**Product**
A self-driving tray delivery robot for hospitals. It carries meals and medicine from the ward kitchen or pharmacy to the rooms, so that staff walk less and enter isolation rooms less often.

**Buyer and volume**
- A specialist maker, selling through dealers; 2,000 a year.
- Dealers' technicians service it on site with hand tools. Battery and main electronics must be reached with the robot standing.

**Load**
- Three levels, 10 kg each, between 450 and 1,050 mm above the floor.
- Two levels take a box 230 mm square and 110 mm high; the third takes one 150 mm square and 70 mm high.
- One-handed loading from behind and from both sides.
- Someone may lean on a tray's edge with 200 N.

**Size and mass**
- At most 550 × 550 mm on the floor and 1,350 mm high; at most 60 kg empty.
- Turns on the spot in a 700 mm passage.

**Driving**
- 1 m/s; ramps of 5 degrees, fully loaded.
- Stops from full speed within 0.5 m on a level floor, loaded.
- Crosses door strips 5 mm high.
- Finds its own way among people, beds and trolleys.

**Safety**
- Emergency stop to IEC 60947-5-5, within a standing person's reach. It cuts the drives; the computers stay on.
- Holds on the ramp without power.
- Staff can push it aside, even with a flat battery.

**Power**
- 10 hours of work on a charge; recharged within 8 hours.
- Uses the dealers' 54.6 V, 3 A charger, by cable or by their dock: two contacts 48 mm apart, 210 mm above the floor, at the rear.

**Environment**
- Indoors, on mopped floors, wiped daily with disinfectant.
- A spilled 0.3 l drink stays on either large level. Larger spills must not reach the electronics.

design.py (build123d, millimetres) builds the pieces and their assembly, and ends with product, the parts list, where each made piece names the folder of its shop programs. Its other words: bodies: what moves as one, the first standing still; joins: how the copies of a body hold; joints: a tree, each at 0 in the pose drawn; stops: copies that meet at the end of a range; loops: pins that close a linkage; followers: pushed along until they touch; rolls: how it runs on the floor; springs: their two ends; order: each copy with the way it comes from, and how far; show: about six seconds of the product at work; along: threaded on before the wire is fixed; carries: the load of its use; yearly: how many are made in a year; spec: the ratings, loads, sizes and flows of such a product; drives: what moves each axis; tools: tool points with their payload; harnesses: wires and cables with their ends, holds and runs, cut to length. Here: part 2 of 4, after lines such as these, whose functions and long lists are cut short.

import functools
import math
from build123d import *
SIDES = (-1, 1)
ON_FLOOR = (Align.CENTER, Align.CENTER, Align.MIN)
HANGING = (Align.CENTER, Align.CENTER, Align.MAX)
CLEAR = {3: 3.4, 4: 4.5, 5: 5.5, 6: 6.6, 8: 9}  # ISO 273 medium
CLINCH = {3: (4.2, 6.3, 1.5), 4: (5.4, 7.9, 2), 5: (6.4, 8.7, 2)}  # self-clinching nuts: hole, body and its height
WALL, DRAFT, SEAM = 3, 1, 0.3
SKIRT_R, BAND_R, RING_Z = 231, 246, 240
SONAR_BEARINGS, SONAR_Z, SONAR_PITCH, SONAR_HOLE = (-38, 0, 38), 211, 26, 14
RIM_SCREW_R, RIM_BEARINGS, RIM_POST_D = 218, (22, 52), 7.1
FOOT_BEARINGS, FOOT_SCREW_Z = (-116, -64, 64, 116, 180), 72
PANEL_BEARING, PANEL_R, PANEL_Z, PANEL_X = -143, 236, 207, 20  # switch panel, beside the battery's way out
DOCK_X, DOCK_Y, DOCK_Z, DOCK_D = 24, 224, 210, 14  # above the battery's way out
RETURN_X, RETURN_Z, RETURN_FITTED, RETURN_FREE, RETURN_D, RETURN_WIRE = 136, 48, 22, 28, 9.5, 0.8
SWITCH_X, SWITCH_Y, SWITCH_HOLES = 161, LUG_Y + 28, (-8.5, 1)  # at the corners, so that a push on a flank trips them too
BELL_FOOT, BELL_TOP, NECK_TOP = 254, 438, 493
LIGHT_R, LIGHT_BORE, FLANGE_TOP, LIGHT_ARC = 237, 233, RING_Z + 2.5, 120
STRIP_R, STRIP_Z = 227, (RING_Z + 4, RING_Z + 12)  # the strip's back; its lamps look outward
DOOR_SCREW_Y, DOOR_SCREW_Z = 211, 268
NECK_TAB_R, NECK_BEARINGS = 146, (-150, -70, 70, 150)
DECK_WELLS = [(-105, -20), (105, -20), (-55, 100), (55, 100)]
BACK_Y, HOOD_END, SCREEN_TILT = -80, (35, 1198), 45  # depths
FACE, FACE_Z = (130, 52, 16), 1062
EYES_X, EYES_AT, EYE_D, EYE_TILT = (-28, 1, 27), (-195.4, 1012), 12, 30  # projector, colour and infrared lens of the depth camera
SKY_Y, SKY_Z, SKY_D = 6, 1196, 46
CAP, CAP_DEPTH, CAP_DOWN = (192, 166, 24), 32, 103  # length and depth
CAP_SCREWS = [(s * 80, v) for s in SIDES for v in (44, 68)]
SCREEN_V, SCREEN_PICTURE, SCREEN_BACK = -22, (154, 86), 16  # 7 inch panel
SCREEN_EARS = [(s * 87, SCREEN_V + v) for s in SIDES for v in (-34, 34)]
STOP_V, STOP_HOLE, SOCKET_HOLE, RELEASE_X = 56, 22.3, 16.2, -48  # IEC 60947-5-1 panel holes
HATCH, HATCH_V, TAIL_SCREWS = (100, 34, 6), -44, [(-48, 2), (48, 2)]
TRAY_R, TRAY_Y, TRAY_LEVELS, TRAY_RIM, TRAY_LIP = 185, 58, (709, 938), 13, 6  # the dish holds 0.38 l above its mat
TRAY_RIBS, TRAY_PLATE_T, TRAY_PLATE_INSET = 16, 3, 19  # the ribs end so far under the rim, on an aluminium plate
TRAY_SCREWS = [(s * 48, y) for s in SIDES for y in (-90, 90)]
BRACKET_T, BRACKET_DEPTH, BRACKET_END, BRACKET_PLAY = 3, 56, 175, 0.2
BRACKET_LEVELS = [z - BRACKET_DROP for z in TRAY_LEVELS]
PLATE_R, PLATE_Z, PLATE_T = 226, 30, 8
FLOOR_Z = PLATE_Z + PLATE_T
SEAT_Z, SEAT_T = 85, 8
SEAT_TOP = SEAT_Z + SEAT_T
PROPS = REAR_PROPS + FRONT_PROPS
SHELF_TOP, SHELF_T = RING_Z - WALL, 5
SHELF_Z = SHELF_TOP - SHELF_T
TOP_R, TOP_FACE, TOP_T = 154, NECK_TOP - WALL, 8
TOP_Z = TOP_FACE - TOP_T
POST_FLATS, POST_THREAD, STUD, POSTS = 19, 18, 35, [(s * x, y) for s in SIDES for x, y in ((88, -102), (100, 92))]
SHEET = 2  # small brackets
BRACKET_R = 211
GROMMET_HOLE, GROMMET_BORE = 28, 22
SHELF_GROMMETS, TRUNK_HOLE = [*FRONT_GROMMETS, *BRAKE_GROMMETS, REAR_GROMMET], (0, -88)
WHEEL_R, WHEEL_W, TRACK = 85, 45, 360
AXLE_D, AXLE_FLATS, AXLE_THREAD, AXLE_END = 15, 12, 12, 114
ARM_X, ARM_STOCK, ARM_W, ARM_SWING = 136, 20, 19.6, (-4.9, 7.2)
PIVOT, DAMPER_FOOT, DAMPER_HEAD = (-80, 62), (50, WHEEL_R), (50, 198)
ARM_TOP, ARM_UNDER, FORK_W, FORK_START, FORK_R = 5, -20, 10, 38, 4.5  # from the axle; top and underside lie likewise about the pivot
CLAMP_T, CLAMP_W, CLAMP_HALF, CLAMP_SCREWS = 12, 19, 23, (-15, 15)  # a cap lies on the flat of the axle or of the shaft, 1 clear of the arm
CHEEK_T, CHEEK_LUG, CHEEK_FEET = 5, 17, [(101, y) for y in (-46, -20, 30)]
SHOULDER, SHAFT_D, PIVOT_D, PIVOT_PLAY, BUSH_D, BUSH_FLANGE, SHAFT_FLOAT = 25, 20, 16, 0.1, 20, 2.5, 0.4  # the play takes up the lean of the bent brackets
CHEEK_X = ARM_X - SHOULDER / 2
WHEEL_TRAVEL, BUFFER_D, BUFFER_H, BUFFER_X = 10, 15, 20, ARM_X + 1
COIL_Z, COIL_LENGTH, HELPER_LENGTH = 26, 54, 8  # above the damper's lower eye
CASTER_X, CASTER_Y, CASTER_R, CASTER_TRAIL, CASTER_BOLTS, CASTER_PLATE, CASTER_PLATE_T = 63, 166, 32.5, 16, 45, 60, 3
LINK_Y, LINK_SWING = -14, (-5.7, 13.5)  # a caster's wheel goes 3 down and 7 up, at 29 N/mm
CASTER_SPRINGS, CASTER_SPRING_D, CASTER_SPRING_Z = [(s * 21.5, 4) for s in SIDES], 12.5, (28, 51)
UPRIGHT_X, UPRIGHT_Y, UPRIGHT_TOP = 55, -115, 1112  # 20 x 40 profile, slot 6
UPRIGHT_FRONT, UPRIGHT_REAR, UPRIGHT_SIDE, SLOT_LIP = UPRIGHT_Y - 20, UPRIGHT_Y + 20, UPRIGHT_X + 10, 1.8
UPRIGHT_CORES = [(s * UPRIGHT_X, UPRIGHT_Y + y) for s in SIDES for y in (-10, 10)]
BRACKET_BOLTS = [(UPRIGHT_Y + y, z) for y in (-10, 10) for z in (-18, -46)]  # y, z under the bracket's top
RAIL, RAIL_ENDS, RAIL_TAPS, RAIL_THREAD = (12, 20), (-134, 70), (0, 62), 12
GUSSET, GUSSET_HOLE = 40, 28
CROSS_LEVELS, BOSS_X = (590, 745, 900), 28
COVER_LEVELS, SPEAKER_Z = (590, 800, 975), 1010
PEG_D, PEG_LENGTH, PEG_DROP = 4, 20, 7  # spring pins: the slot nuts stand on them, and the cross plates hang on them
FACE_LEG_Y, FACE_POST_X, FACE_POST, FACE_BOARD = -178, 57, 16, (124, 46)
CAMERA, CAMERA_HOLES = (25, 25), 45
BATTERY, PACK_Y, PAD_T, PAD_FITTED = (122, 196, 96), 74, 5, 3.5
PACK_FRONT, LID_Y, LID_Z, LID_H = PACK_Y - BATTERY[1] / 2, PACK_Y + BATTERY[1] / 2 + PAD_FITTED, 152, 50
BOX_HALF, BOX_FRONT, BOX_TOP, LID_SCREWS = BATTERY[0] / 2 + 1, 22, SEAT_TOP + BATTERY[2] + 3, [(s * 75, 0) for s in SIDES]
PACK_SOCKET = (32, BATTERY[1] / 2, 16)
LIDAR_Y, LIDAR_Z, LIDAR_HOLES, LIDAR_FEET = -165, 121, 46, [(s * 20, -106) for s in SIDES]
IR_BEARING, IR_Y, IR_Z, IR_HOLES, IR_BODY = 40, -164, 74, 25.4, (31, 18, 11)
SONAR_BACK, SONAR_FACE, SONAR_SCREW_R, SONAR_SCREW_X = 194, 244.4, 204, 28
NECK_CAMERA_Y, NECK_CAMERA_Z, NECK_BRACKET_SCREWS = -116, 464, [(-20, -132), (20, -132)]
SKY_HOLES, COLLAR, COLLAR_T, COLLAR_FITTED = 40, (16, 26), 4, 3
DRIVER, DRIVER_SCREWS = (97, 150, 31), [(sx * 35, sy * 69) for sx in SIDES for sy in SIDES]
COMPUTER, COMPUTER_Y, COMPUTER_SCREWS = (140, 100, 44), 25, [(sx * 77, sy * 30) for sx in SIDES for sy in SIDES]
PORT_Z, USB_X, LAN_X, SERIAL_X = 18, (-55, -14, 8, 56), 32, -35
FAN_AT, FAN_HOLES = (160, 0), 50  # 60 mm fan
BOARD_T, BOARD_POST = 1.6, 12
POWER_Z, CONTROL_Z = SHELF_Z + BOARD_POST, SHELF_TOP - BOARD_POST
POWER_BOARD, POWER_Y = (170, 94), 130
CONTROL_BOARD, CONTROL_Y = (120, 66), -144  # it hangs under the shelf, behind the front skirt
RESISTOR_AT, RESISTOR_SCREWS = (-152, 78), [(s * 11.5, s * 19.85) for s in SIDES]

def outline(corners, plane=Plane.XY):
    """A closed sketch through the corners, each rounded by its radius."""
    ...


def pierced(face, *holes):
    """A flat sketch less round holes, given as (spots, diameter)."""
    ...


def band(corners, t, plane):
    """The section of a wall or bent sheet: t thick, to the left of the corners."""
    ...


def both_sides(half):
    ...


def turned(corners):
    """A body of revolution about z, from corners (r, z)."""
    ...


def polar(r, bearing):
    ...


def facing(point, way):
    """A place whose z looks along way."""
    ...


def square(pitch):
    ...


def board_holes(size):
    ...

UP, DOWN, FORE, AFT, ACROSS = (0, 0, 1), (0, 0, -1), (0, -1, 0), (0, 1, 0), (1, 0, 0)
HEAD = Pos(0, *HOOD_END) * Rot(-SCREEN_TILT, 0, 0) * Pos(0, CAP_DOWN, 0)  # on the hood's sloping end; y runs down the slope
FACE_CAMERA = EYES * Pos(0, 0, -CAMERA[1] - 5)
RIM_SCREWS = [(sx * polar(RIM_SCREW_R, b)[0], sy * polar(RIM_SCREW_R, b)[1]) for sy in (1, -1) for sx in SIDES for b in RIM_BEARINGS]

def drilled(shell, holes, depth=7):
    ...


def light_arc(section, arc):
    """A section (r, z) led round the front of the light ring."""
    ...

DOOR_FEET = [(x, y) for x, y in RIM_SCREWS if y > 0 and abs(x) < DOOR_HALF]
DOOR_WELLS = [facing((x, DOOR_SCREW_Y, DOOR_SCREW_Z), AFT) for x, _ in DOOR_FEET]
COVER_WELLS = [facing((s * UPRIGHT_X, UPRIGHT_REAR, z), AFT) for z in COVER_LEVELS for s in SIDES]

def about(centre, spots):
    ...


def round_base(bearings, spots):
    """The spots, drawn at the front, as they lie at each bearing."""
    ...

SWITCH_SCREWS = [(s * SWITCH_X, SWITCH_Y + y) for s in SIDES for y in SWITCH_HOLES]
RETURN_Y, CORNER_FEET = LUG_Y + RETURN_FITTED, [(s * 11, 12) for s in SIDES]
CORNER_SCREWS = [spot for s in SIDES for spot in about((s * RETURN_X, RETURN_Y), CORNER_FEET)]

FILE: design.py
BUSH_X, SHAFT_FLAT = CHEEK_X - CHEEK_T, ARM_W + 0.2
SHAFT_END = ARM_X + SHAFT_FLAT / 2 + 3
JOURNAL = SHAFT_END - BUSH_X + BUSH_FLANGE + SHAFT_FLOAT / 2


def make_pivot_shaft():
    """Turns in the brackets' bushes and ties the arms together; the ends of its flats locate them. z = 0 is its middle."""
    r = (PIVOT_D - PIVOT_PLAY) / 2
    end = [(0, 0), (r - 0.8, 0), (r, 0.8), (r, JOURNAL), (SHAFT_D / 2, JOURNAL)]
    with BuildPart() as p:
        add(turned([(x, z - SHAFT_END) for x, z in end] + [(x, SHAFT_END - z) for x, z in end[::-1]]))
        with Locations(*[(0, side * (AXLE_FLATS / 2 + 2), s * ARM_X) for side in SIDES for s in SIDES]):
            Box(PIVOT_D, 4, SHAFT_FLAT, mode=Mode.SUBTRACT)
    return p.part


ARM_PIVOT, ARM_TAIL = (PIVOT[0], PIVOT[1] - WHEEL_R), (DAMPER_FOOT[0], DAMPER_FOOT[1] - WHEEL_R)
ARM_SEATS = {"axle": ((0, 0), AXLE_D + 0.1), "shaft": (ARM_PIVOT, PIVOT_D + 0.1)}  # (y, z) and width
PIN_D, PIN_LENGTH, ARM_THREAD = 6, 20, 14
ARM_DRILLED = ARM_THREAD + 3


def arm_blank(width):
    """The swing arm as cut from plate, cranked down to the pivot; the origin is on the axle."""
    (py, pz), (ty, tz) = ARM_PIVOT, ARM_TAIL
    with BuildPart() as p:
        corners = [(py - CLAMP_HALF, pz + ARM_TOP, 3), (py - CLAMP_HALF, pz + ARM_UNDER, 6), (py + CLAMP_HALF, pz + ARM_UNDER, 12), (-CLAMP_HALF, ARM_UNDER, 20), (28, ARM_UNDER, 20),
                   (ty + 10, tz - 9, 8), (ty + 10, tz + 9, 8), (41, tz + 9, 4), (34, ARM_TOP, 3), (-34, ARM_TOP, 8), (py + CLAMP_HALF + 3, pz + ARM_TOP, 4)]
        extrude(outline(corners, Plane.YZ), amount=width / 2, both=True)
    return p.part


def make_swing_arm():
    """Both clamps are screwed from above, inboard of the tyre. With the shaft's cap and the damper's bolt out, arm and wheel come off sideways."""
    with BuildPart() as p:
        add(arm_blank(ARM_W))
        with BuildSketch():  # fork for the damper's eye
            with Locations((0, FORK_START)):
                RectangleRounded(FORK_W, 40, FORK_R, align=(Align.CENTER, Align.MIN))
        extrude(amount=25, both=True, mode=Mode.SUBTRACT)
        with Locations(facing((0, *ARM_TAIL), ACROSS)):
            Hole(PIN_D / 2)  # reamed H7
        chamfer(p.edges().filter_by(GeomType.CIRCLE).filter_by(lambda e: e.is_closed and abs(abs(e.arc_center.X) - ARM_W / 2) < 0.01), 0.4)
        for (y, z), width in ARM_SEATS.values():
            with Locations((0, y, z - AXLE_FLATS / 2)):
                Box(ARM_W, width, 20, align=ON_FLOOR, mode=Mode.SUBTRACT)
            with Locations(*[(0, y + screw, z + ARM_TOP) for screw in CLAMP_SCREWS]):
                Hole(3, ARM_THREAD)
                Hole(2.5, ARM_DRILLED)
    return p.part


def make_axle_cap():
    with BuildPart() as p:
        extrude(pierced(outline(both_sides([(CLAMP_W / 2, -CLAMP_HALF, 3), (CLAMP_W / 2, CLAMP_HALF, 3)])), ([(0, y) for y in CLAMP_SCREWS], CLEAR[6])), amount=CLAMP_T)
    return p.part


LID_HALF = LID_SCREWS[1][0] + 9


def make_battery_box():
    """A tunnel on the caster seat, with a lip ahead of the pack and ears for the lid; the pack slides out rearward."""
    t, wall, start, stop = SHEET, BOX_HALF, BOX_FRONT, LID_Y - 8
    with BuildPart() as p:
        side = [(wall, BOX_TOP, t), (wall, SEAT_TOP, 2 * t), (wall + 24, SEAT_TOP)]
        extrude(band([(-c[0], *c[1:]) for c in side[::-1]] + side, t, Plane.XZ.offset(-stop)), amount=stop - start, dir=FORE)
        extrude(band([(PACK_FRONT, BOX_TOP - 20), (PACK_FRONT, BOX_TOP, t), (start, BOX_TOP)], t, Plane.YZ), amount=wall - 12, both=True)
        for s in SIDES:
            ear = [(s * wall, stop), (s * wall, LID_Y, 2 * t), (s * LID_HALF, LID_Y)]
            extrude(band(ear, -s * t, Plane.XY.offset(LID_Z)), amount=LID_H / 2, both=True)
    return drilled(p.part, [(Pos(x, y, SEAT_TOP), CLEAR[8]) for x, y in PROPS] + [(facing((x, LID_Y, LID_Z), AFT), CLINCH[5][0]) for x, _ in LID_SCREWS], 3)


def make_battery_lid():
    with BuildPart() as p:
        with BuildSketch(mode=Mode.PRIVATE) as blank:
            RectangleRounded(2 * LID_HALF, LID_H, 6)
        extrude(pierced(blank.sketch, (LID_SCREWS, CLEAR[5])), amount=SHEET)
    return p.part


PAD = (110, 20, 4)


def make_battery_pad():
    with BuildPart() as p:
        with BuildSketch():
            RectangleRounded(*PAD)
        extrude(amount=PAD_T)
    return p.part


def make_camera_collar():
    """Keeps the light of the ceiling camera's lamps, thrown back by the pane, out of its lens."""
    return tube(*COLLAR, 0, COLLAR_T)


def angle(width, foot, height):
    """Bent sheet: the upright's outer face lies in y = 0, the foot runs toward +y."""
    with BuildPart() as p:
        extrude(band([(0, height), (0, 0, 2 * SHEET), (foot, 0)], SHEET, Plane.YZ), amount=width / 2, both=True)
    return p.part


SHELL_BRACKET, SHELL_BRACKET_R = (14, 24, FOOT_SCREW_Z - FLOOR_Z + 8), SKIRT_R - WALL - 0.12


def make_shell_bracket():
    return drilled(angle(*SHELL_BRACKET), [(Pos(0, SHELL_BRACKET_R - BRACKET_R, 0), CLEAR[4]), (facing((0, 0, FOOT_SCREW_Z - FLOOR_Z), FORE), CLINCH[4][0])], 3)


def make_door_bracket():
    high = DOOR_SCREW_Z - FLANGE_TOP
    return drilled(angle(14, 16, high + 7), [(Pos(0, DOOR_SCREW_Y - DOOR_FEET[0][1], 0), CLEAR[4]), (facing((0, 0, high), FORE), CLINCH[4][0])], 3)


IR_PAIR = [(s * IR_HOLES / 2, 0) for s in SIDES]


def make_corner_bracket():
    """Seats a bumper spring, and carries an infrared sensor above it, turned to either side."""
    t, half, high, reach = SHEET, 18, IR_Z - FLOOR_Z, IR_Y - RETURN_Y
    with BuildPart() as p:
        extrude(band([(reach - half, high - t), (0, high - t, t), (0, 0, 2 * t), (19, 0)], t, Plane.YZ), amount=half, both=True)
        fillet(p.edges().filter_by(Axis.Z).group_by(Axis.Y)[0], half - 2)
    holes = [(Pos(*spot), CLEAR[4]) for spot in CORNER_FEET] + [(facing((0, 0, RETURN_Z - FLOOR_Z), FORE), CLINCH[4][0])]
    return drilled(p.part, holes + [(Pos(x, reach + y, high), CLINCH[3][0]) for x, y in round_base((-IR_BEARING, IR_BEARING), IR_PAIR)], 3)


def make_camera_bracket():
    holes = [(Pos(x, NECK_CAMERA_Y + SHEET - y, 0), CLEAR[4]) for x, y in NECK_BRACKET_SCREWS]
    return drilled(angle(58, 26, 26), holes + [(facing((s * CAMERA_HOLES / 2, 0, TOP_Z - NECK_CAMERA_Z), FORE), CLEAR[3]) for s in SIDES], 3)


def make_lidar_bracket():
    """Stands on the caster seat, and lifts the lidar's beam into the skirt's slot."""
    t, web = BRACKET_T, LIDAR_Y + 38
    with BuildPart() as p:
        extrude(band([(LIDAR_Y - 30, LIDAR_Z - t), (web, LIDAR_Z - t, t), (web, SEAT_TOP, 2 * t), (LIDAR_FEET[0][1] + 14, SEAT_TOP)], t, Plane.YZ), amount=30, both=True)
    return drilled(p.part, [(Pos(x, y, SEAT_TOP), CLEAR[4]) for x, y in LIDAR_FEET] + [(Pos(x, LIDAR_Y + y, LIDAR_Z), CLEAR[3]) for x, y in square(LIDAR_HOLES)], 4)


PANEL_SCREWS = [(s * 30, 32 - PANEL_R) for s in SIDES]
PANEL_HOLES = [facing((s * PANEL_X, -PANEL_R, PANEL_Z), FORE) for s in SIDES]


def make_switch_panel():
    """Hangs under the shelf; it is drawn at the front."""
    with BuildPart() as p:
        extrude(band([(40 - PANEL_R, SHELF_Z), (-PANEL_R, SHELF_Z, 2 * SHEET), (-PANEL_R, PANEL_Z - 19)], SHEET, Plane.YZ), amount=40, both=True)
    return drilled(p.part, [(Pos(x, y, SHELF_Z), CLEAR[4]) for x, y in PANEL_SCREWS] + list(zip(PANEL_HOLES, (STOP_HOLE, SOCKET_HOLE))), 3)


DOCK_BLOCK, DOCK_HOLE, DOCK_HEAD, DOCK_THREAD = (66, 12, 30), 8, 22, 10
DOCK_SPIGOT, DOCK_SHANK = DOCK_HOLE + 0.08, DOCK_BLOCK[1] + 0.3  # knurled; it stands out of the block, so that the lug is clamped on brass
DOCK_SCREWS, DOCK_UNDER = [(s * 10, DOCK_Y - DOCK_BLOCK[1] / 2) for s in SIDES], SHELF_Z - DOCK_BLOCK[2]


def make_dock_block():
    with BuildPart() as p:
        Box(*DOCK_BLOCK, align=ON_FLOOR)
        with Locations(*[(x, 0) for x, _ in DOCK_SCREWS]):
            Hole(CLEAR[4] / 2)
        with Locations(*[facing((s * DOCK_X, 0, DOCK_Z - DOCK_UNDER), AFT) for s in SIDES]):
            Hole(DOCK_HOLE / 2)
    return p.part


def make_dock_contact():
    back, r = -DOCK_SHANK, DOCK_SPIGOT / 2
    return turned([(0, DOCK_HEAD), (DOCK_D / 2 - 1, DOCK_HEAD), (DOCK_D / 2, DOCK_HEAD - 1), (DOCK_D / 2, 0), (r, 0), (r, back + 0.4), (r - 0.4, back), (2, back),
                   (2, back + DOCK_THREAD), (1.65, back + DOCK_THREAD), (1.65, back + DOCK_THREAD + 3), (0, back + DOCK_THREAD + 4)])


SONAR_SCREWS = round_base(SONAR_BEARINGS, [(s * SONAR_SCREW_X, -SONAR_SCREW_R) for s in SIDES])
POWER_HOLES = board_holes(POWER_BOARD) + [(-17.5, 42)]  # the fifth takes the push on the battery plug
POWER_POSTS, CONTROL_POSTS = about((0, POWER_Y), POWER_HOLES), about((0, CONTROL_Y), board_holes(CONTROL_BOARD))
COMPUTER_SPOTS, FAN_SCREWS = about((0, COMPUTER_Y), COMPUTER_SCREWS), about(FAN_AT, square(FAN_HOLES))
RESISTOR_SPOTS, PANEL_SPOTS = about(RESISTOR_AT, RESISTOR_SCREWS), round_base([PANEL_BEARING], PANEL_SCREWS)
SHELF_TIES = {"link": (-98, -24, AFT), "head": (-118, 18, AFT), "fan": (108, -45, AFT), "supply": (0, 125, AFT), "light": (120, -78, ACROSS),
              "panel": (-56, 135, ACROSS)}  # x, y, the bundle's way


def make_shelf():
    with BuildPart() as p:
        with BuildSketch(mode=Mode.PRIVATE) as blank:
            Circle(PLATE_R)
        bridges = [(x + s * 5.5 * way[1], y + s * 5.5 * way[0]) for x, y, way in SHELF_TIES.values() for s in SIDES]
        extrude(pierced(blank.sketch, (POSTS, CLEAR[8]), (SHELF_GROMMETS, GROMMET_HOLE), ([FAN_AT, (-FAN_AT[0], 0)], 56), (SONAR_SCREWS + RESISTOR_SPOTS, 3), (bridges, 5.6),
                        (POWER_POSTS + CONTROL_POSTS, 4.2), (RIM_SCREWS, RIM_POST_D), (DRIVER_SCREWS + COMPUTER_SPOTS + FAN_SCREWS + PANEL_SPOTS + DOCK_SCREWS, 4)), amount=SHELF_T)
    return p.part


NECK_SCREWS = [polar(NECK_TAB_R, b) for b in NECK_BEARINGS]
GUSSET_SCREWS = [(s * UPRIGHT_X, UPRIGHT_REAR + GUSSET_HOLE) for s in SIDES]


def make_top_plate():
    with BuildPart() as p:
        with BuildSketch(mode=Mode.PRIVATE) as blank:
            Circle(TOP_R)
        extrude(pierced(blank.sketch, (POSTS, CLEAR[8]), ([TRUNK_HOLE], GROMMET_HOLE), (UPRIGHT_CORES, CLEAR[5]), (GUSSET_SCREWS, 5),
                        (NECK_SCREWS + DECK_WELLS + NECK_BRACKET_SCREWS, 4)), amount=TOP_T)
    return p.part


UPRIGHT_LENGTH, UPRIGHT_THREAD, UPRIGHT_CORE = UPRIGHT_TOP - TOP_FACE, 15, 4.2
UPRIGHT_VOID = both_sides([(3, -4.6), (7, -0.8), (7, 0.8), (3, 4.6)])


def upright_corners():
    """20 x 40 profile with six 6 mm T-slots."""
    slot = [(-3.1, 0), (-3.1, SLOT_LIP), (-5.5, SLOT_LIP), (-5.5, 3.4), (-2.8, 6.1), (2.8, 6.1), (5.5, 3.4), (5.5, SLOT_LIP), (3.1, SLOT_LIP), (3.1, 0)]
    corners = []
    for turn, half, out, middles in ((0, 10, 20, [0]), (90, 20, 10, [-10, 10]), (180, 10, 20, [0]), (270, 20, 10, [-10, 10])):
        side = [(1 - half, 0)] + [(m + u, v) for m in middles for u, v in slot] + [(half - 1, 0)]
        corners += [tuple(round(c, 3) for c in tuple(Vector(u, v - out).rotate(Axis.Z, turn))[:2]) for u, v in side]
    return corners


UPRIGHT_BOLTS = [(y - UPRIGHT_Y, level + z - TOP_FACE) for level in BRACKET_LEVELS for y, z in BRACKET_BOLTS]  # y, z
UPRIGHT_PEGS = sorted({level - PEG_DROP - TOP_FACE for level in CROSS_LEVELS + COVER_LEVELS})


def make_upright():
    with BuildPart() as p:
        extrude(pierced(outline(upright_corners()), ([(0, -10), (0, 10)], UPRIGHT_CORE)), amount=UPRIGHT_LENGTH)
        extrude(outline(UPRIGHT_VOID), amount=UPRIGHT_LENGTH, mode=Mode.SUBTRACT)
        with Locations(*[(0, y, z) for y in (-10, 10) for z in (0, UPRIGHT_LENGTH)]):
            Hole(2.5, UPRIGHT_THREAD)
        with Locations(*[facing((0, y, z), ACROSS) for y, z in UPRIGHT_BOLTS]):
            Hole(CLEAR[5] / 2, 12)
        with Locations(*[facing((0, 0, z), AFT) for z in UPRIGHT_PEGS]):
            Hole(PEG_D / 2, 22)
    return p.part


def make_tray_bracket():
    """A channel whose cheeks slide over the uprights and are bolted through them; z = 0 is its top, which ends short of the column's inside."""
    t, x = BRACKET_T, UPRIGHT_SIDE + BRACKET_PLAY
    with BuildPart() as p:
        extrude(band([(-x, -70), (-x, -t, t), (x, -t, t), (x, -70)], t, Plane.XZ), amount=200, both=True)
        cheek = [(UPRIGHT_FRONT, -BRACKET_DEPTH, 4), (BACK_Y + 10, -BRACKET_DEPTH, 30), (BRACKET_END, -20, 4), (BRACKET_END, 1), (BACK_Y - 1, 1),
                 (BACK_Y - 1, -9, 1.5), (UPRIGHT_FRONT, -9, 4)]
        extrude(outline(cheek, Plane.YZ), amount=80, both=True, mode=Mode.INTERSECT)
        with Locations(*about((0, TRAY_Y), TRAY_SCREWS)):
            Hole(CLEAR[4] / 2, 4)
        with Locations(*[facing((0, y, z), ACROSS) for y, z in BRACKET_BOLTS]):
            Hole(CLEAR[5] / 2)
    return p.part


def make_cross_plate():
    with BuildPart() as p:
        with BuildSketch(mode=Mode.PRIVATE) as blank:
            RectangleRounded(2 * UPRIGHT_SIDE, 30, 3)
            with Locations(*[(s * 8, 0) for s in SIDES]):
                SlotOverall(10, 4, rotation=90, mode=Mode.SUBTRACT)  # bridge for the trunk's tie
        extrude(pierced(blank.sketch, ([(s * UPRIGHT_X, 0) for s in SIDES], CLEAR[5]), ([(s * BOSS_X, 0) for s in SIDES], CLEAR[4]),
                        ([(s * UPRIGHT_X, -PEG_DROP) for s in SIDES], PEG_D + 0.3)), amount=BRACKET_T)
    return p.part


HEAD_TIES, FACE_PLUG_DROP = [(s * 38, SKY_Y) for s in SIDES], 3
SKY_SCREWS, RAIL_SCREWS = about((0, SKY_Y), square(SKY_HOLES)), [(s * UPRIGHT_X, y) for s in SIDES for y in RAIL_TAPS]


def make_head_bracket():
    """Lies on the uprights and carries depth camera, face board, ceiling camera and screen."""
    t, leg = BRACKET_T, FACE_LEG_Y + BRACKET_T
    yz = lambda place: tuple(place.position)[1:]
    toe, knee, tail = yz(FACE_CAMERA * Pos(0, -12, -t)), yz(HEAD * Pos(0, -12, -WALL - t)), yz(HEAD * Pos(0, 11, -WALL - t))
    brow = UPRIGHT_FRONT - 3
    path = [toe, (leg, toe[1] + (toe[0] - leg) / math.tan(math.radians(EYE_TILT)), t), (leg, UPRIGHT_TOP + leg - brow, t), (brow, UPRIGHT_TOP, t),
            (knee[0] - knee[1] + UPRIGHT_TOP, UPRIGHT_TOP, 2 * t), (*knee, t), tail]
    with BuildPart() as p:
        extrude(band(path, t, Plane.YZ), amount=UPRIGHT_SIDE, both=True)
        with BuildSketch(Plane.XY.offset(UPRIGHT_TOP)):
            with Locations((0, -82)):
                RectangleRounded(76, 84, 10)  # trunk
            with Locations(*[(x + s * 6, y) for x, y in HEAD_TIES for s in SIDES]):
                SlotOverall(10, 4, rotation=90)
        extrude(amount=t, mode=Mode.SUBTRACT)
        with BuildSketch(Plane.XZ.offset(-leg)):  # the face board's plug
            with Locations((0, FACE_Z - FACE_PLUG_DROP)):
                RectangleRounded(22, 11, 3)
        extrude(amount=t, mode=Mode.SUBTRACT)
    holes = [(Pos(x, y, UPRIGHT_TOP), CLEAR[5]) for x, y in UPRIGHT_CORES + RAIL_SCREWS] + [(Pos(x, y, UPRIGHT_TOP), 3) for x, y in SKY_SCREWS]
    holes += [(FACE_CAMERA * Pos(s * CAMERA_HOLES / 2, 0, 0), CLEAR[3]) for s in SIDES] + [(HEAD * Pos(x, v, -WALL), CLINCH[5][0]) for x, v in TAIL_SCREWS]
    return drilled(p.part, holes + [(facing((s * FACE_POST_X, leg, FACE_Z), FORE), 4.2) for s in SIDES], t + 0.5)


def make_head_rail():
    """Stiffens the head bracket against a blow on the stop button."""
    with BuildPart() as p:
        with Locations((0, sum(RAIL_ENDS) / 2)):
            Box(RAIL[0], RAIL_ENDS[1] - RAIL_ENDS[0], RAIL[1], align=ON_FLOOR)
        with Locations(*[(0, y) for _, y in UPRIGHT_CORES[:2]]):
            Hole(CLEAR[5] / 2)
        with Locations(*[(0, y) for y in RAIL_TAPS]):
            Hole(2.1)
            Hole(2.5, RAIL_THREAD)
    return p.part


def bare_board(size, holes):
    with BuildPart() as p:
        with BuildSketch(mode=Mode.PRIVATE) as blank:
            Rectangle(*size)
        extrude(pierced(blank.sketch, (holes, 3.2)), amount=BOARD_T)
    return p.part


FACE_BOARD_HOLES = [(s * FACE_POST_X, 0) for s in SIDES]


def make_power_board():
    return bare_board(POWER_BOARD, POWER_HOLES)


def make_control_board():
    return bare_board(CONTROL_BOARD, board_holes(CONTROL_BOARD))


def make_face_board():
    return bare_board(FACE_BOARD, FACE_BOARD_HOLES)


def tube(bore, outside, low, high):
    return turned([(bore / 2, low), (outside / 2, low), (outside / 2, high), (bore / 2, high)])


def make_return_spring():
    return tube(RETURN_D - 2 * RETURN_WIRE, RETURN_D, 0, RETURN_FITTED)


# ---------------------------------------------------------------- bought units
# The hub motor's z runs outward from the wheel's middle.

HUB_TEETH, HUB_MAGNETS, HUB_STACK, HUB_BEARINGS = 27, 30, 18, (-22, 8)
KEY_D, KEY_CAM, KEY_GUARD, KEY_WING, KEY_TURN = 8, (12, 2, 6), (60, 39, 41), (20, 5, 15), 90  # cam and guard: diameter, from, to


def make_hub_stator():
    end, shoulder = AXLE_END - TRACK / 2, ARM_X + ARM_W / 2 - TRACK / 2
    r, stub, root, h = AXLE_D / 2, AXLE_THREAD / 2, shoulder - ARM_W + 1, HUB_STACK / 2
    with BuildPart() as p:
        add(turned([(0, end), (stub - 1, end), (stub, end + 1), (stub, root), (r, root), (r, -11), (10.5, -11), (10.5, -2), (36, -2), (36, -h), (42, -h), (42, h),
                    (36, h), (36, 2), (10.5, 2), (10.5, 8), (r, 8), (r, 19), (0, 19)]))
        with PolarLocations(47.5, HUB_TEETH):
            Box(12, 5, HUB_STACK)
        with PolarLocations(53.9, HUB_TEETH):
            Box(1.8, 10.5, HUB_STACK)
        with Locations(*[(s * (AXLE_FLATS / 2 + 2), 0, shoulder) for s in SIDES]):
            Box(4, AXLE_D, shoulder - root, align=HANGING, mode=Mode.SUBTRACT)
        add(key_spindle(0.04), mode=Mode.SUBTRACT)
    return p.part


def key_spindle(play=0):
    r, cam, low, high = KEY_D / 2 + play, KEY_CAM[0] / 2 + play, KEY_CAM[1] - play, KEY_CAM[2] + play
    return turned([(0, low), (cam, low), (cam, high), (r, high), (r, KEY_GUARD[1]), (0, KEY_GUARD[1])])


def make_release_key():
    """The brake's hand release, in the standing axle: a quarter turn lifts the armature without current. Its disc keeps fingers from the wheel."""
    across, low, high = KEY_GUARD
    with BuildPart() as p:
        add(key_spindle())
        add(turned([(0, low), (across / 2, low), (across / 2, high, 1), (0, high)]))
        add(slab(KEY_WING, 2, (0, 0, high)))
    return p.part


def make_hub_winding():
    with BuildPart() as p:
        add(turned([(42, -13, 3), (52.5, -13, 3), (52.5, 13, 3), (42, 13, 3)]))
        with PolarLocations(47.5, HUB_TEETH):
            Box(13, 5, HUB_STACK, mode=Mode.SUBTRACT)
    return p.part


def make_hub_encoder():
    return tube(46, 82, -HUB_STACK / 2 - 1.6, -HUB_STACK / 2)


def make_hub_brake():
    """Coil, springs and armature on the stator's web, drawn released."""
    return turned([(22, 2), (35.5, 2), (35.5, 9.5), (41, 9.5), (41, 16.3), (22, 16.3)])


def make_hub_lining():
    return tube(56, 82, 16.5, 18)


def make_hub_rotor():
    bore = KEY_D / 2 + 0.5
    return turned([(bore, 22), (66, 22), (66, -18), (59, -18), (59, 18, 3), (21, 18, 2), (21, 8), (17.5, 8), (17.5, 19), (15, 19), (15, 20), (bore, 20)])


def make_hub_magnets():
    with BuildPart() as p:
        add(tube(111.4, 118, -HUB_STACK / 2, HUB_STACK / 2))
        with PolarLocations(56, HUB_MAGNETS):
            Box(4.4, 1, HUB_STACK, mode=Mode.SUBTRACT)
    return p.part


def make_hub_cover():
    return turned([(17.5, -22), (66, -22), (66, -18), (59, -18), (59, -15), (56, -15), (56, -18.5), (21, -18.5), (21, -11), (17.5, -11)])


def make_tyre():
    w = WHEEL_W / 2
    grooves = [c for z in (-8, 8) for c in ((WHEEL_R, z - 1), (WHEEL_R - 2, z - 1), (WHEEL_R - 2, z + 1), (WHEEL_R, z + 1))]
    return turned([(66, -w), (WHEEL_R, -w, 9), *grooves, (WHEEL_R, w, 9), (66, w)])


def make_bearing_inner():
    return tube(15, 21.4, 0, 11)  # 6202


def make_bearing_outer():
    return turned([(14.3, 0), (17.5, 0), (17.5, 11), (14.3, 11), (14.3, 10.7), (10.75, 10.7), (10.75, 0.3), (14.3, 0.3)])  # 6202


DAMPER_LENGTH = DAMPER_HEAD[1] - DAMPER_FOOT[1]


def make_damper_body():
    seat = COIL_Z + COIL_LENGTH + HELPER_LENGTH
    with BuildPart() as p:
        add(turned([(3.03, 47), (7.5, 47), (7.5, seat), (11.5, seat), (11.5, seat + 6), (7, seat + 6), (7, DAMPER_LENGTH - 3), (0, DAMPER_LENGTH - 3), (0, 95), (3.03, 95)]))
        with Locations(Pos(0, 0, DAMPER_LENGTH) * Rot(0, 90, 0)):
            Cylinder(8, SHOULDER - 0.3)
            Hole(4.03)
    return p.part


def make_damper_rod():
    with BuildPart() as p:
        add(turned([(0, 5), (4, 5), (4, COIL_Z - 4), (11.5, COIL_Z - 3), (11.5, COIL_Z), (8, COIL_Z), (8, COIL_Z + 2), (3, COIL_Z + 2), (3, 74), (0, 74)]))
        with Locations(Rot(0, 90, 0)):
            Cylinder(7.5, FORK_W - 0.4)
            Hole(PIN_D / 2 + 0.06)
    return p.part


def make_damper_spring():
    return tube(17, 23, 0, COIL_LENGTH)


def make_helper_spring():
    """Flat wire, closed on a level floor; over a hollow it opens and keeps the tyre pressed down."""
    return tube(15.2, 23, 0, HELPER_LENGTH)


def make_pivot_bush():
    bore, seat = PIVOT_D / 2 + 0.02, BUSH_D / 2 + 0.025
    return turned([(bore, -CHEEK_T), (seat - 0.2, -CHEEK_T), (seat, 0.4 - CHEEK_T), (seat, 0), (12, 0), (12, BUSH_FLANGE), (bore, BUSH_FLANGE)])


def make_buffer():
    return turned([(0, -5), (2, -5), (2, 0), (BUFFER_D / 2, 0), (BUFFER_D / 2, 8), (4, BUFFER_H, 3), (0, BUFFER_H)])


CROWN_Z, LINK_X, LEG_X = (73, 77), 13, 15.2


def kingpin(play=0):
    low, high = CROWN_Z
    return turned([(0, low), (9 + play, low), (9 + play, low + 1.5 + play), (5 + play, low + 1.5 + play), (5 + play, high - play), (25, high - play), (22, SEAT_Z - 1), (0, SEAT_Z - 1)])

def make_caster_plate():
    with BuildPart() as p:
        with BuildSketch(mode=Mode.PRIVATE) as blank:
            RectangleRounded(CASTER_PLATE, CASTER_PLATE, 7)
        extrude(Pos(0, 0, SEAT_Z) * pierced(blank.sketch, (square(CASTER_BOLTS), CLEAR[6])), amount=-CASTER_PLATE_T)
        add(kingpin())
    return p.part


def spring_ear(root, z):
    """A spring's seat, bent outward from a caster's leg or link."""
    (x, y), half = CASTER_SPRINGS[1], CASTER_SPRING_D / 2 + 0.25
    with BuildPart() as p:
        extrude(outline([(root, y - half), (x + half, y - half, 5), (x + half, y + half, 5), (root, y + half)], Plane.XY.offset(z)), amount=SHEET)
    return p.part


def make_caster_fork():
    """The link's ears ride in the legs' windows, between their floors and the pegs that guide the springs."""
    low, high = CASTER_SPRING_Z
    with BuildPart() as p:
        with BuildSketch(Plane.YZ.offset(LEG_X)):
            add(outline([(-16, CROWN_Z[0] + 1), (LINK_Y - 8, CASTER_R - 3, 6), (LINK_Y + 4, 19, 6), (17, 19, 4), (16, CROWN_Z[0] + 1)]))
            add(outline([(-4, low - 4.4), (12.5, low - 4.4), (12.5, high), (-4, high)]), mode=Mode.SUBTRACT)
        extrude(amount=SHEET)
        add(spring_ear(LEG_X, high))
        with Locations((*CASTER_SPRINGS[1], high)):
            Cylinder(3, high - low - 4.9, align=HANGING)
        with Locations(facing((LINK_X, LINK_Y, CASTER_R), ACROSS)):
            Cylinder(4, LEG_X - LINK_X, align=ON_FLOOR)
        mirror(about=Plane.YZ)
        add(tube(10, 48, *CROWN_Z))
        add(kingpin(0.05), mode=Mode.SUBTRACT)
    return p.part


def make_caster_link():
    low = CASTER_SPRING_Z[0] - SHEET
    with BuildPart() as p:
        with BuildSketch(Plane.YZ.offset(LINK_X)):
            with Locations(((LINK_Y + CASTER_TRAIL) / 2, CASTER_R)):
                SlotCenterToCenter(CASTER_TRAIL - LINK_Y, 2 * (CASTER_R - low))
            with Locations((LINK_Y, CASTER_R)):
                Circle(4.04, mode=Mode.SUBTRACT)
        extrude(amount=SHEET)
        add(spring_ear(LINK_X, low))
        with Locations(facing((0, CASTER_TRAIL, CASTER_R), ACROSS)):
            Cylinder(4, LINK_X, align=ON_FLOOR)
        mirror(about=Plane.YZ)
    return p.part


def make_caster_spring():
    return tube(6.3, CASTER_SPRING_D, 0, CASTER_SPRING_Z[1] - CASTER_SPRING_Z[0])


def make_caster_wheel():
    return turned([(4.04, -12.8), (9, -12.8), (9, -9), (24, -9), (24, -12), (CASTER_R, -12, 7), (CASTER_R, 12, 7), (24, 12), (24, 9), (9, 9), (9, 12.8), (4.04, 12.8)])


PLUGS = {"XT60": (14.6, 7.2, 8), "XT30": (10.6, 5.6, 6), "MR30": (12.1, 5.9, 6), "USB-A": (13, 5.6, 12), "USB-C": (9, 3.4, 7), "RJ45": (11.9, 7, 13), "Micro-Fit": (7.4, 7.4, 6)}
PLUGS |= {f"XH {n}": (2.5 * n + 2.8, 6.1, 5) for n in range(2, 10)} | {f"PH {n}": (2 * n + 2.2, 4.9, 4.5) for n in range(2, 6)}


def with_sockets(case, *sockets):
    """A case less the mouths of its sockets, each (plug, middle of the mouth, way out, way along its pins)."""
    with BuildPart() as p:
        add(case)
        for plug, at, out, row in sockets:
            with Locations(Plane(origin=at, x_dir=row, z_dir=out).location):
                Box(*PLUGS[plug], align=HANGING, mode=Mode.SUBTRACT)
    return p.part


def slab(size, corner, at=(0, 0, 0)):
    with BuildPart() as p:
        with BuildSketch(Plane(origin=at)):
            RectangleRounded(size[0], size[1], corner)
        extrude(amount=size[2])
    return p.part


def make_battery():
    rear = BATTERY[1] / 2
    with BuildPart() as p:
        add(slab(BATTERY, 6))
        extrude(band([(-50, rear), (-50, rear + 20, 4), (10, rear + 20, 4), (10, rear)], 4, Plane.XY.offset(PACK_SOCKET[2])), amount=6, both=True)  # handle
    return with_sockets(p.part, ("XT60", PACK_SOCKET, AFT, ACROSS))


RESISTOR, RESISTOR_FOOT, CUT_OUT = (16, 50, 16), 2.5, (8, 20, 4)


def make_brake_resistor():
    with BuildPart() as p:
        Box(*RESISTOR, align=ON_FLOOR)
        add(slab(CUT_OUT, 1, (0, 0, RESISTOR[2])))
        with Locations(*RESISTOR_SCREWS):
            Box(8, 10, RESISTOR_FOOT, align=ON_FLOOR)
            Hole(1.6)
    return p.part


DRIVER_FLANGE, DRIVER_END, DRIVER_PORT_Z, PHASE_Y, HALL_Y, CAN_X = 3.5, DRIVER[1] / 2 - 12, -18, 50, 24, -15


def make_motor_driver():
    """Hangs under the shelf."""
    with BuildPart() as p:
        Box(DRIVER[0], DRIVER[1], DRIVER_FLANGE, align=HANGING)
        Box(DRIVER[0], 2 * DRIVER_END, DRIVER[2], align=HANGING)
        with Locations(*DRIVER_SCREWS):
            Hole(CLEAR[4] / 2)
    motors = [(plug, (s * DRIVER[0] / 2, y, DRIVER_PORT_Z), (s, 0, 0), AFT) for s in SIDES for plug, y in (("MR30", PHASE_Y), ("XH 7", HALL_Y))]
    return with_sockets(p.part, *motors, ("XT30", (0, DRIVER_END, DRIVER_PORT_Z), AFT, ACROSS), ("XH 3", (CAN_X, -DRIVER_END, DRIVER_PORT_Z), FORE, ACROSS))


def make_computer():
    w, d, h = COMPUTER
    with BuildPart() as p:
        Box(w + 28, d - 20, 3, align=ON_FLOOR)
        Box(w, d, h, align=ON_FLOOR)
        with Locations((0, 0, h)), GridLocations(8, 0, 14, 1):  # fins
            Box(5, d, 16, mode=Mode.SUBTRACT)
        with Locations(*COMPUTER_SCREWS):
            Hole(CLEAR[4] / 2)
    front = [("USB-A", x) for x in USB_X] + [("RJ45", LAN_X), ("PH 3", SERIAL_X)]
    return with_sockets(p.part, *[(plug, (x, -d / 2, PORT_Z), FORE, ACROSS) for plug, x in front], ("Micro-Fit", (w / 2, 0, PORT_Z), ACROSS, AFT))


def make_aerial():
    return turned([(0, 0), (5, 0), (5, 22), (4, 24), (3.2, 105, 2), (0, 105)])


FAN_T = 15


def make_fan():
    with BuildPart() as p:
        with BuildSketch(mode=Mode.PRIVATE) as frame:
            RectangleRounded(60, 60, 4)
        extrude(pierced(frame.sketch, ([(0, 0)], 56), (square(FAN_HOLES), CLEAR[4])), amount=FAN_T)
        Cylinder(12, FAN_T - 1, align=ON_FLOOR)
        with PolarLocations(20, 4, 45):
            Box(18, 2.5, 2, align=ON_FLOOR)
        with Locations((0, 0, 8.5)), PolarLocations(18.5, 7):
            Box(15, 12, 1, rotation=(40, 0, 0))
    return p.part


LIDAR_BASE, LIDAR_PORT = (60, 60, 38), (-12, 30, 14)


def make_lidar():
    with BuildPart() as p:
        add(slab(LIDAR_BASE, 6))
        add(turned([(0, 30), (27, 30), (27, 44), (25.5, 65, 2), (0, 65)]))
        with Locations(*square(LIDAR_HOLES)):
            Hole(1.5, 7)
    return with_sockets(p.part, ("USB-C", LIDAR_PORT, AFT, ACROSS))


CAMERA_PORT = (0, -CAMERA[0] / 2, 6)


def depth_camera(length, eyes):
    """z = 0 is its back."""
    with BuildPart() as p:
        add(slab((length, *CAMERA), 8))
        with Locations(*[(x, 0, CAMERA[1]) for x in eyes]):
            Cylinder(7, 1, align=ON_FLOOR)
        with Locations(*[(s * CAMERA_HOLES / 2, 0) for s in SIDES]):
            Hole(1.5, 6)
    return with_sockets(p.part, ("USB-C", CAMERA_PORT, FORE, ACROSS))


def make_face_camera():
    return depth_camera(90, EYES_X)


def make_neck_camera():
    return depth_camera(112, (-46, 0, 46))


SKY_FOOT = UPRIGHT_TOP + BRACKET_T
SKY_PORT = (0, -16, 30)


def make_ceiling_camera():
    high = SKY_Z - COLLAR_FITTED - SKY_FOOT
    with BuildPart() as p:
        add(slab((50, 50, 3), 4))
        add(slab((32, 32, high - 20), 5))
        add(turned([(0, high - 22), (14, high - 22), (18, high - 12), (18, high), (0, high)]))
        with Locations(*square(SKY_HOLES)):
            Hole(CLEAR[3] / 2, 4)
    return with_sockets(p.part, ("USB-C", SKY_PORT, FORE, ACROSS))


SONAR_PORT, SONAR_EAR = (0, 0, -24), 3


def make_sonar():
    """Hangs under the shelf by its ears; the origin is the top of its back. Its transducers stand in the skirt's holes."""
    with BuildPart() as p:
        add(slab((48, 30, 30), 3, (0, -15, -30)))
        add(slab((2 * SONAR_SCREW_X + 8, 10, SONAR_EAR), 3, (0, SONAR_BACK - SONAR_SCREW_R, -SONAR_EAR)))
        with Locations(*[facing((s * SONAR_PITCH / 2, -20, SONAR_Z - SHELF_Z), FORE) for s in SIDES]):
            Cylinder(5, SONAR_FACE - SONAR_BACK - 20, align=ON_FLOOR)
        with Locations(*[(s * SONAR_SCREW_X, SONAR_BACK - SONAR_SCREW_R) for s in SIDES]):
            Hole(CLEAR[3] / 2, SONAR_EAR)
    return with_sockets(p.part, ("PH 4", SONAR_PORT, AFT, ACROSS))


IR_PORT = (0, 0, IR_BODY[2])


def make_infrared_sensor():
    with BuildPart() as p:
        add(slab(IR_BODY, 2, (0, -3, 0)))
        with Locations(*IR_PAIR):
            Hole(CLEAR[3] / 2)
    return with_sockets(p.part, ("PH 3", IR_PORT, UP, ACROSS))


SWITCH_BODY = (12, 32, 16)
SWITCH_PORT = (0, 11, SWITCH_BODY[2])


def make_bumper_switch():
    with BuildPart() as p:
        Box(*SWITCH_BODY, align=ON_FLOOR)
        with Locations(*[(0, y) for y in SWITCH_HOLES]):
            Hole(CLEAR[3] / 2)
        with Locations(facing((0, -SWITCH_BODY[1] / 2 - 5, RETURN_Z - FLOOR_Z), FORE)):
            Cylinder(4, 6, align=HANGING)
            Hole(2.03, 10)
    return with_sockets(p.part, ("PH 2", SWITCH_PORT, UP, ACROSS))


def make_switch_plunger():
    return turned([(0, 0), (2, 0, 1), (2, 10), (0, 10)])


def make_light_strip():
    low, high = STRIP_Z
    return light_arc([(STRIP_R + 0.05, low), (STRIP_R + 2.4, low), (STRIP_R + 2.4, high), (STRIP_R - 0.08, high)], LIGHT_ARC)


SCREEN_PORTS = {"RJ45": 38, "Micro-Fit": 18, "XH 5": -36, "PH 2": -18}


def make_touch_screen():
    """Lies in the head cap's frame."""
    with BuildPart() as p:
        add(slab((166, 102, CAP_DEPTH - WALL - SCREEN_BACK), 6, (0, SCREEN_V, SCREEN_BACK)))
        add(slab((SCREEN_PICTURE[0] + 1.4, SCREEN_PICTURE[1] + 1.4, WALL), 2, (0, SCREEN_V, CAP_DEPTH - WALL - 0.5)))
        with Locations(*[(x - math.copysign(1, x), v, SCREEN_BACK) for x, v in SCREEN_EARS]):
            Box(10, 10, 2, align=ON_FLOOR)
        with Locations(*[(x, v, SCREEN_BACK) for x, v in SCREEN_EARS]):
            Hole(CLEAR[3] / 2, 3)
    return with_sockets(p.part, *[(plug, (x, HATCH_V, SCREEN_BACK), DOWN, ACROSS) for plug, x in SCREEN_PORTS.items()])


def make_speaker():
    """z = 0 lies on the uprights' rear faces."""
    with BuildPart() as p:
        add(slab((2 * UPRIGHT_SIDE, 16, 3), 4))
        add(slab((80, 36, 20), 6, (0, 0, -9)))
        add(slab((62, 26, 2), 12, (0, 0, 9.5)), mode=Mode.SUBTRACT)
        with Locations(*[(s * UPRIGHT_X, 0) for s in SIDES]):
            Hole(CLEAR[5] / 2)
    return p.part


STOP_PORT, STOP_TRAVEL, MAIN_SWITCH_DEPTH, SOCKET_DEPTH = (0, -10, -16.5), 4, 26, 14


def make_stop_switch():
    case = turned([(0, -21), (10, -21), (10, -12), (11, -12), (11, 0), (20, 0), (20, 1), (14, 2), (14, 8), (9.1, 8), (9.1, 6 - STOP_TRAVEL), (0, 6 - STOP_TRAVEL)])
    return with_sockets(case, ("PH 4", STOP_PORT, FORE, ACROSS))


def make_stop_knob():
    return turned([(0, 6), (9, 6), (9, 12.5), (16, 13), (16, 19, 3), (0, 21)])


RELEASE_PORT = (0, -7.5, -16)


def make_release_button():
    case = turned([(0, -21), (7.5, -21), (7.5, -11), (8, -11), (8, 0), (9, 0), (8.5, 1.5), (6, 1.5), (6, 2.5), (0, 2.5)])
    return with_sockets(case, ("XH 2", RELEASE_PORT, FORE, ACROSS))


def make_main_switch():
    return turned([(0, -MAIN_SWITCH_DEPTH), (10, -MAIN_SWITCH_DEPTH), (10, -14), (11, -14), (11, 0), (12.5, 0), (11.5, 2), (8.5, 2), (8.5, 3.5), (0, 3.5)])


def make_charge_socket():
    with BuildPart() as p:
        add(turned([(0, -SOCKET_DEPTH), (8, -SOCKET_DEPTH), (8, 0), (9.5, 0), (9.5, 1.5), (8, 1.5), (8, 5), (6.4, 5), (6.4, -5), (0, -5)]))
        with Locations((-3, 0, -5), (3, 0, -5)):
            Cylinder(1.2, 7, align=ON_FLOOR)
    return p.part


def make_grommet(panel):
    """z = 0 is the plate's underside."""
    bore, hole, rim = GROMMET_BORE / 2, GROMMET_HOLE / 2, GROMMET_HOLE / 2 + 1.2
    return turned([(bore, -2, 1), (hole, -2), (rim, 0), (hole, 0), (hole, panel), (rim + 1.5, panel), (rim + 1.5, panel + 2, 1), (bore, panel + 2, 1)])


def make_well_plug():
    return turned([(0, -10), (8, -10), (9, 0), (0, 0)])


GUSSET_T = 5


def make_gusset():
    with BuildPart() as p:
        extrude(outline([(0, 0), (GUSSET, 0), (GUSSET, GUSSET_T), (GUSSET_T, GUSSET), (0, GUSSET)], Plane.YZ), amount=10, both=True)
        with Locations((0, GUSSET_T, GUSSET_T)):
            Box(14, GUSSET, GUSSET, align=(Align.CENTER, Align.MIN, Align.MIN), mode=Mode.SUBTRACT)
        with Locations(Pos(0, GUSSET_HOLE, 0), facing((0, 0, GUSSET_HOLE), AFT)):
            Hole(CLEAR[5] / 2, GUSSET_T + 1)
    return p.part


def make_slot_nut():
    """z = 0 bears on the slot's lips; y runs along the slot."""
    with BuildPart() as p:
        extrude(outline(both_sides([(5.2, 0), (5.2, -1.4), (3.2, -3.4)]), Plane.XZ), amount=5, both=True)
        Hole(2.5)
    return p.part


def headed(head, shank, key):
    """A screw from the corners of its head and shank, with its hexagon socket."""
    top = head[0][1]
    with BuildPart() as p:
        add(turned([(0, top), *head, *shank, (0, shank[-1][1])]))
        with BuildSketch(Plane.XY.offset(top)):
            RegularPolygon(key / 2, 6, major_radius=False)
        extrude(amount=-0.55 * top, mode=Mode.SUBTRACT)
    return p.part


def shank(d, start, length):
    return [(d / 2, -start), (d / 2, -start - length + 0.1 * d), (0.4 * d, -start - length)]


def make_button_screw(d, length):
    across, key = {3: (5.7, 2), 4: (7.6, 2.5), 5: (9.5, 3), 6: (10.5, 4), 8: (14, 5)}[d]  # ISO 7380
    return headed([(0.62 * key, 0.55 * d), (0.45 * across, 0.22 * d), (across / 2, 0)], shank(d, 0, length), key)


def make_cap_screw(d, length):
    across, key = {3: (5.5, 2.5), 4: (7, 3), 6: (10, 5)}[d]  # ISO 4762
    return headed([(0.45 * across, d), (across / 2, 0.9 * d), (across / 2, 0)], shank(d, 0, length), key)


SHOULDER_SCREWS = {8: (13, 5.5, 6, 11, 4)}  # ISO 7379: head, its height, thread, its length, key


def make_shoulder_screw(d, length):
    across, high, thread, threaded, key = SHOULDER_SCREWS[d]
    return headed([(across / 2 - 0.5, high), (across / 2, high - 0.5), (across / 2, 0)], [(d / 2 - 0.01, 0), (d / 2 - 0.01, -length), *shank(thread, length, threaded)], key)


def make_nut(d, flats, high):
    with BuildPart() as p:
        with BuildSketch():
            RegularPolygon(flats / 2, 6, major_radius=False)
        extrude(amount=high)
        Hole(d / 2)
    return p.part


def make_flange_nut():
    with BuildPart() as p:
        add(make_nut(5, 8, 5))
        add(tube(5, 11.8, 0, 1))
    return p.part


def make_clinch_nut(d):
    hole, body, high = CLINCH[d]
    return turned([(d / 2, -0.9), (hole / 2, -0.9), (hole / 2, 0), (body / 2, 0), (body / 2, high), (d / 2, high)])


def make_stud():
    with BuildPart() as p:
        add(turned([(0, 0), *shank(8, 0, STUD), (0, -STUD)]))
        with BuildSketch():
            RegularPolygon(2, 6, major_radius=False)
        extrude(amount=-5, mode=Mode.SUBTRACT)
    return p.part


def make_spring_pin(d, length):
    """A coiled spring pin, as squeezed by its holes; free, it is 0.25 to 0.5 larger."""
    r = d / 2 + 0.02
    return turned([(0.3 * d, 0), (r - 0.4, 0), (r, 1), (r, length - 1), (r - 0.4, length), (0.3 * d, length)])


# ---------------------------------------------------------------- places; copy 1 of a pair lies toward -x

def at(spots, z, way=UP):
    return [facing((x, y, z), way) for x, y in spots]


def on(places, spots, z=0, way=UP):
    return [place * spot for place in places for spot in at(spots, z, way)]


ARMS = [Pos(s * ARM_X, 0, WHEEL_R) for s in SIDES]
CAPS = {f"{seat} {k}": arm * Pos(0, y, z + AXLE_FLATS / 2) for seat, ((y, z), _) in ARM_SEATS.items() for k, arm in enumerate(ARMS, 1)}
AXLE_ENDS = [facing((s * (ARM_X - ARM_W / 2), 0, WHEEL_R), (-s, 0, 0)) for s in SIDES]
HUBS = [Pos(s * TRACK / 2, 0, WHEEL_R) * Rot(0, s * 90, 0) for s in SIDES]
DAMPERS = [Pos(s * ARM_X, *DAMPER_FOOT) for s in SIDES]
BEARINGS = [hub * Pos(0, 0, z) for hub in HUBS for z in HUB_BEARINGS]
SHELL_BRACKETS = [Rot(0, 0, b) * Pos(0, -SHELL_BRACKET_R, FLOOR_Z) for b in FOOT_BEARINGS]
DOOR_BRACKETS = [Pos(x, DOOR_SCREW_Y, FLANGE_TOP) * Rot(0, 0, 180) for x, _ in DOOR_FEET]
SONARS = [Rot(0, 0, b) * Pos(0, -SONAR_BACK, SHELF_Z) for b in SONAR_BEARINGS]
RETURN_SEATS = [facing((s * RETURN_X, RETURN_Y, RETURN_Z), FORE) for s in SIDES]
INFRAREDS = [Pos(s * RETURN_X, IR_Y, IR_Z) * Rot(0, 0, s * IR_BEARING) for s in SIDES]
TRAYS = [Pos(0, TRAY_Y, z) for z in TRAY_LEVELS]
CROSS_PLATES = [facing((0, UPRIGHT_FRONT, z), FORE) for z in CROSS_LEVELS]
CONTACTS = [facing((s * DOCK_X, DOCK_Y, DOCK_Z), AFT) for s in SIDES]
PANEL = Rot(0, 0, PANEL_BEARING)
MAIN_SWITCH, CHARGE_SOCKET = [PANEL * place for place in PANEL_HOLES]
NECK_CAMERA, SPEAKER = facing((0, NECK_CAMERA_Y, NECK_CAMERA_Z), FORE), facing((0, UPRIGHT_REAR, SPEAKER_Z), AFT)
FACE_POSTS = facing((0, FACE_LEG_Y + BRACKET_T, FACE_Z), FORE)
SWITCHES = [Pos(s * SWITCH_X, SWITCH_Y, FLOOR_Z) for s in SIDES]
DRIVER_AT, COMPUTER_AT = Pos(0, 0, SHELF_Z), Pos(0, COMPUTER_Y, SHELF_TOP)
STOP, RELEASE = HEAD * Pos(0, STOP_V, CAP_DEPTH), HEAD * Pos(RELEASE_X, STOP_V, CAP_DEPTH)
PACK, LID = Pos(0, PACK_Y, SEAT_TOP), facing((0, LID_Y, LID_Z), AFT)
MIDDLE, UPRIGHT_PAIR, BOSS_PAIR = [(0, 0)], [(s * UPRIGHT_X, 0) for s in SIDES], [(s * BOSS_X, 0) for s in SIDES]
CAMERA_PAIR = [(s * CAMERA_HOLES / 2, 0) for s in SIDES]
SLOT_JOINTS = {  # places on the uprights' faces, and the thickness that is clamped there
    "gussets": ([facing((s * UPRIGHT_X, UPRIGHT_REAR, TOP_FACE + GUSSET_HOLE), AFT) for s in SIDES], GUSSET_T),
    "cross plates": (on(CROSS_PLATES, UPRIGHT_PAIR), BRACKET_T),
    "speaker": (on([SPEAKER], UPRIGHT_PAIR), 3),
    "cover": (COVER_WELLS, WALL)}
TRAY_BOLTS = [facing((s * UPRIGHT_SIDE, UPRIGHT_Y + y, TOP_FACE + z), (s, 0, 0)) for s in SIDES for y, z in UPRIGHT_BOLTS]
PEGS = [(UPRIGHT_FRONT - BRACKET_T, z, AFT) for z in CROSS_LEVELS] + [(UPRIGHT_REAR - 0.5, z, FORE) for z in COVER_LEVELS]

# Threads that are pressed or melted in: their places, by the copy that takes them
SET_IN = {
    "Clinch nut M4": {**{f"Shell bracket-{k}": [place * facing((0, SHEET, FOOT_SCREW_Z - FLOOR_Z), AFT)] for k, place in enumerate(SHELL_BRACKETS, 1)},
                      **{f"Door bracket-{k}": on([well], MIDDLE, -SHEET, DOWN) for k, well in enumerate(DOOR_WELLS, 1)},
                      **{f"Corner bracket-{k}": on([seat], MIDDLE, -SHEET, DOWN) for k, seat in enumerate(RETURN_SEATS, 1)}},
    "Clinch nut M3": {f"Corner bracket-{k}": on([sensor], IR_PAIR, -SHEET, DOWN) for k, sensor in enumerate(INFRAREDS, 1)},
    "Clinch nut M5": {"Head bracket-1": on([HEAD], TAIL_SCREWS, -WALL - BRACKET_T, DOWN), "Battery box-1": on([LID], LID_SCREWS, -SHEET, DOWN)},
    "Standoff M3x12": {"Shelf-1": at(POWER_POSTS, SHELF_Z) + at(CONTROL_POSTS, SHELF_TOP, DOWN)}, "Standoff M4x8": {"Shelf-1": at(RIM_SCREWS, SHELF_Z)},
    "Standoff M3x16": {"Head bracket-1": on([FACE_POSTS], FACE_BOARD_HOLES), "Screen back-1": on([HEAD], SCREEN_EARS)},
    "Insert M3x6": {"Head cap-1": on([HEAD], CAP_SCREWS, SHEET, DOWN)},
    "Insert M4x6": {"Column front-1": on(CROSS_PLATES, BOSS_PAIR, BRACKET_T, DOWN), **{f"Tray-{k}": on([tray], TRAY_SCREWS, -TRAY_RIBS, DOWN) for k, tray in enumerate(TRAYS, 1)}}}

# Screws, nuts and pegs: their places, by what they hold. Every screw has a locking patch.
FIXINGS = SET_IN | {
    "Screw M3x6": {"boards": at(POWER_POSTS, POWER_Z + BOARD_T) + at(CONTROL_POSTS, CONTROL_Z - BOARD_T, DOWN),
                   "face board": on([FACE_POSTS], FACE_BOARD_HOLES, FACE_POST + BOARD_T), "screen": on([HEAD], SCREEN_EARS, SCREEN_BACK + 2),
                   "ceiling camera": at(SKY_SCREWS, SKY_FOOT + 3), "neck camera": on([NECK_CAMERA], CAMERA_PAIR, -SHEET, DOWN)},
    "Screw M3x8": {"lidar": at(about((0, LIDAR_Y), square(LIDAR_HOLES)), LIDAR_Z - BRACKET_T, DOWN), "face camera": on([FACE_CAMERA], CAMERA_PAIR, -BRACKET_T, DOWN),
                   "cap": on([HEAD], CAP_SCREWS, 0, DOWN), "sonars": at(SONAR_SCREWS, SHELF_Z - SONAR_EAR, DOWN), "resistor": at(RESISTOR_SPOTS, SHELF_TOP + RESISTOR_FOOT)},
    "Screw M3x16": {"infrared": on(INFRAREDS, IR_PAIR, IR_BODY[2])},
    "Screw M3x20": {"switches": at(SWITCH_SCREWS, FLOOR_Z + SWITCH_BODY[2])},
    "Screw M4x8": {"shell brackets": at([polar(BRACKET_R, b) for b in FOOT_BEARINGS], FLOOR_Z + SHEET), "corner brackets": at(CORNER_SCREWS, FLOOR_Z + SHEET),
                   "ring": at([q for q in RIM_SCREWS if q not in DOOR_FEET], FLANGE_TOP), "door": on(DOOR_WELLS, MIDDLE, WALL),
                   "panel": at(PANEL_SPOTS, SHELF_Z - SHEET, DOWN), "driver": at(DRIVER_SCREWS, SHELF_Z - DRIVER_FLANGE, DOWN), "computer": at(COMPUTER_SPOTS, SHELF_TOP + 3),
                   "camera bracket": at(NECK_BRACKET_SCREWS, TOP_Z - SHEET, DOWN)},
    "Skirt screw": {"skirt": [Rot(0, 0, b) * facing((0, -SKIRT_R, FOOT_SCREW_Z), FORE) for b in FOOT_BEARINGS]},
    "Screw M4x10": {"door brackets": at(DOOR_FEET, FLANGE_TOP + SHEET), "neck": at(NECK_SCREWS, NECK_TOP), "deck": at(DECK_WELLS, TOP_FACE + WALL),
                    "column": on(CROSS_PLATES, BOSS_PAIR, 0, DOWN), "lidar bracket": at(LIDAR_FEET, SEAT_TOP + BRACKET_T)},
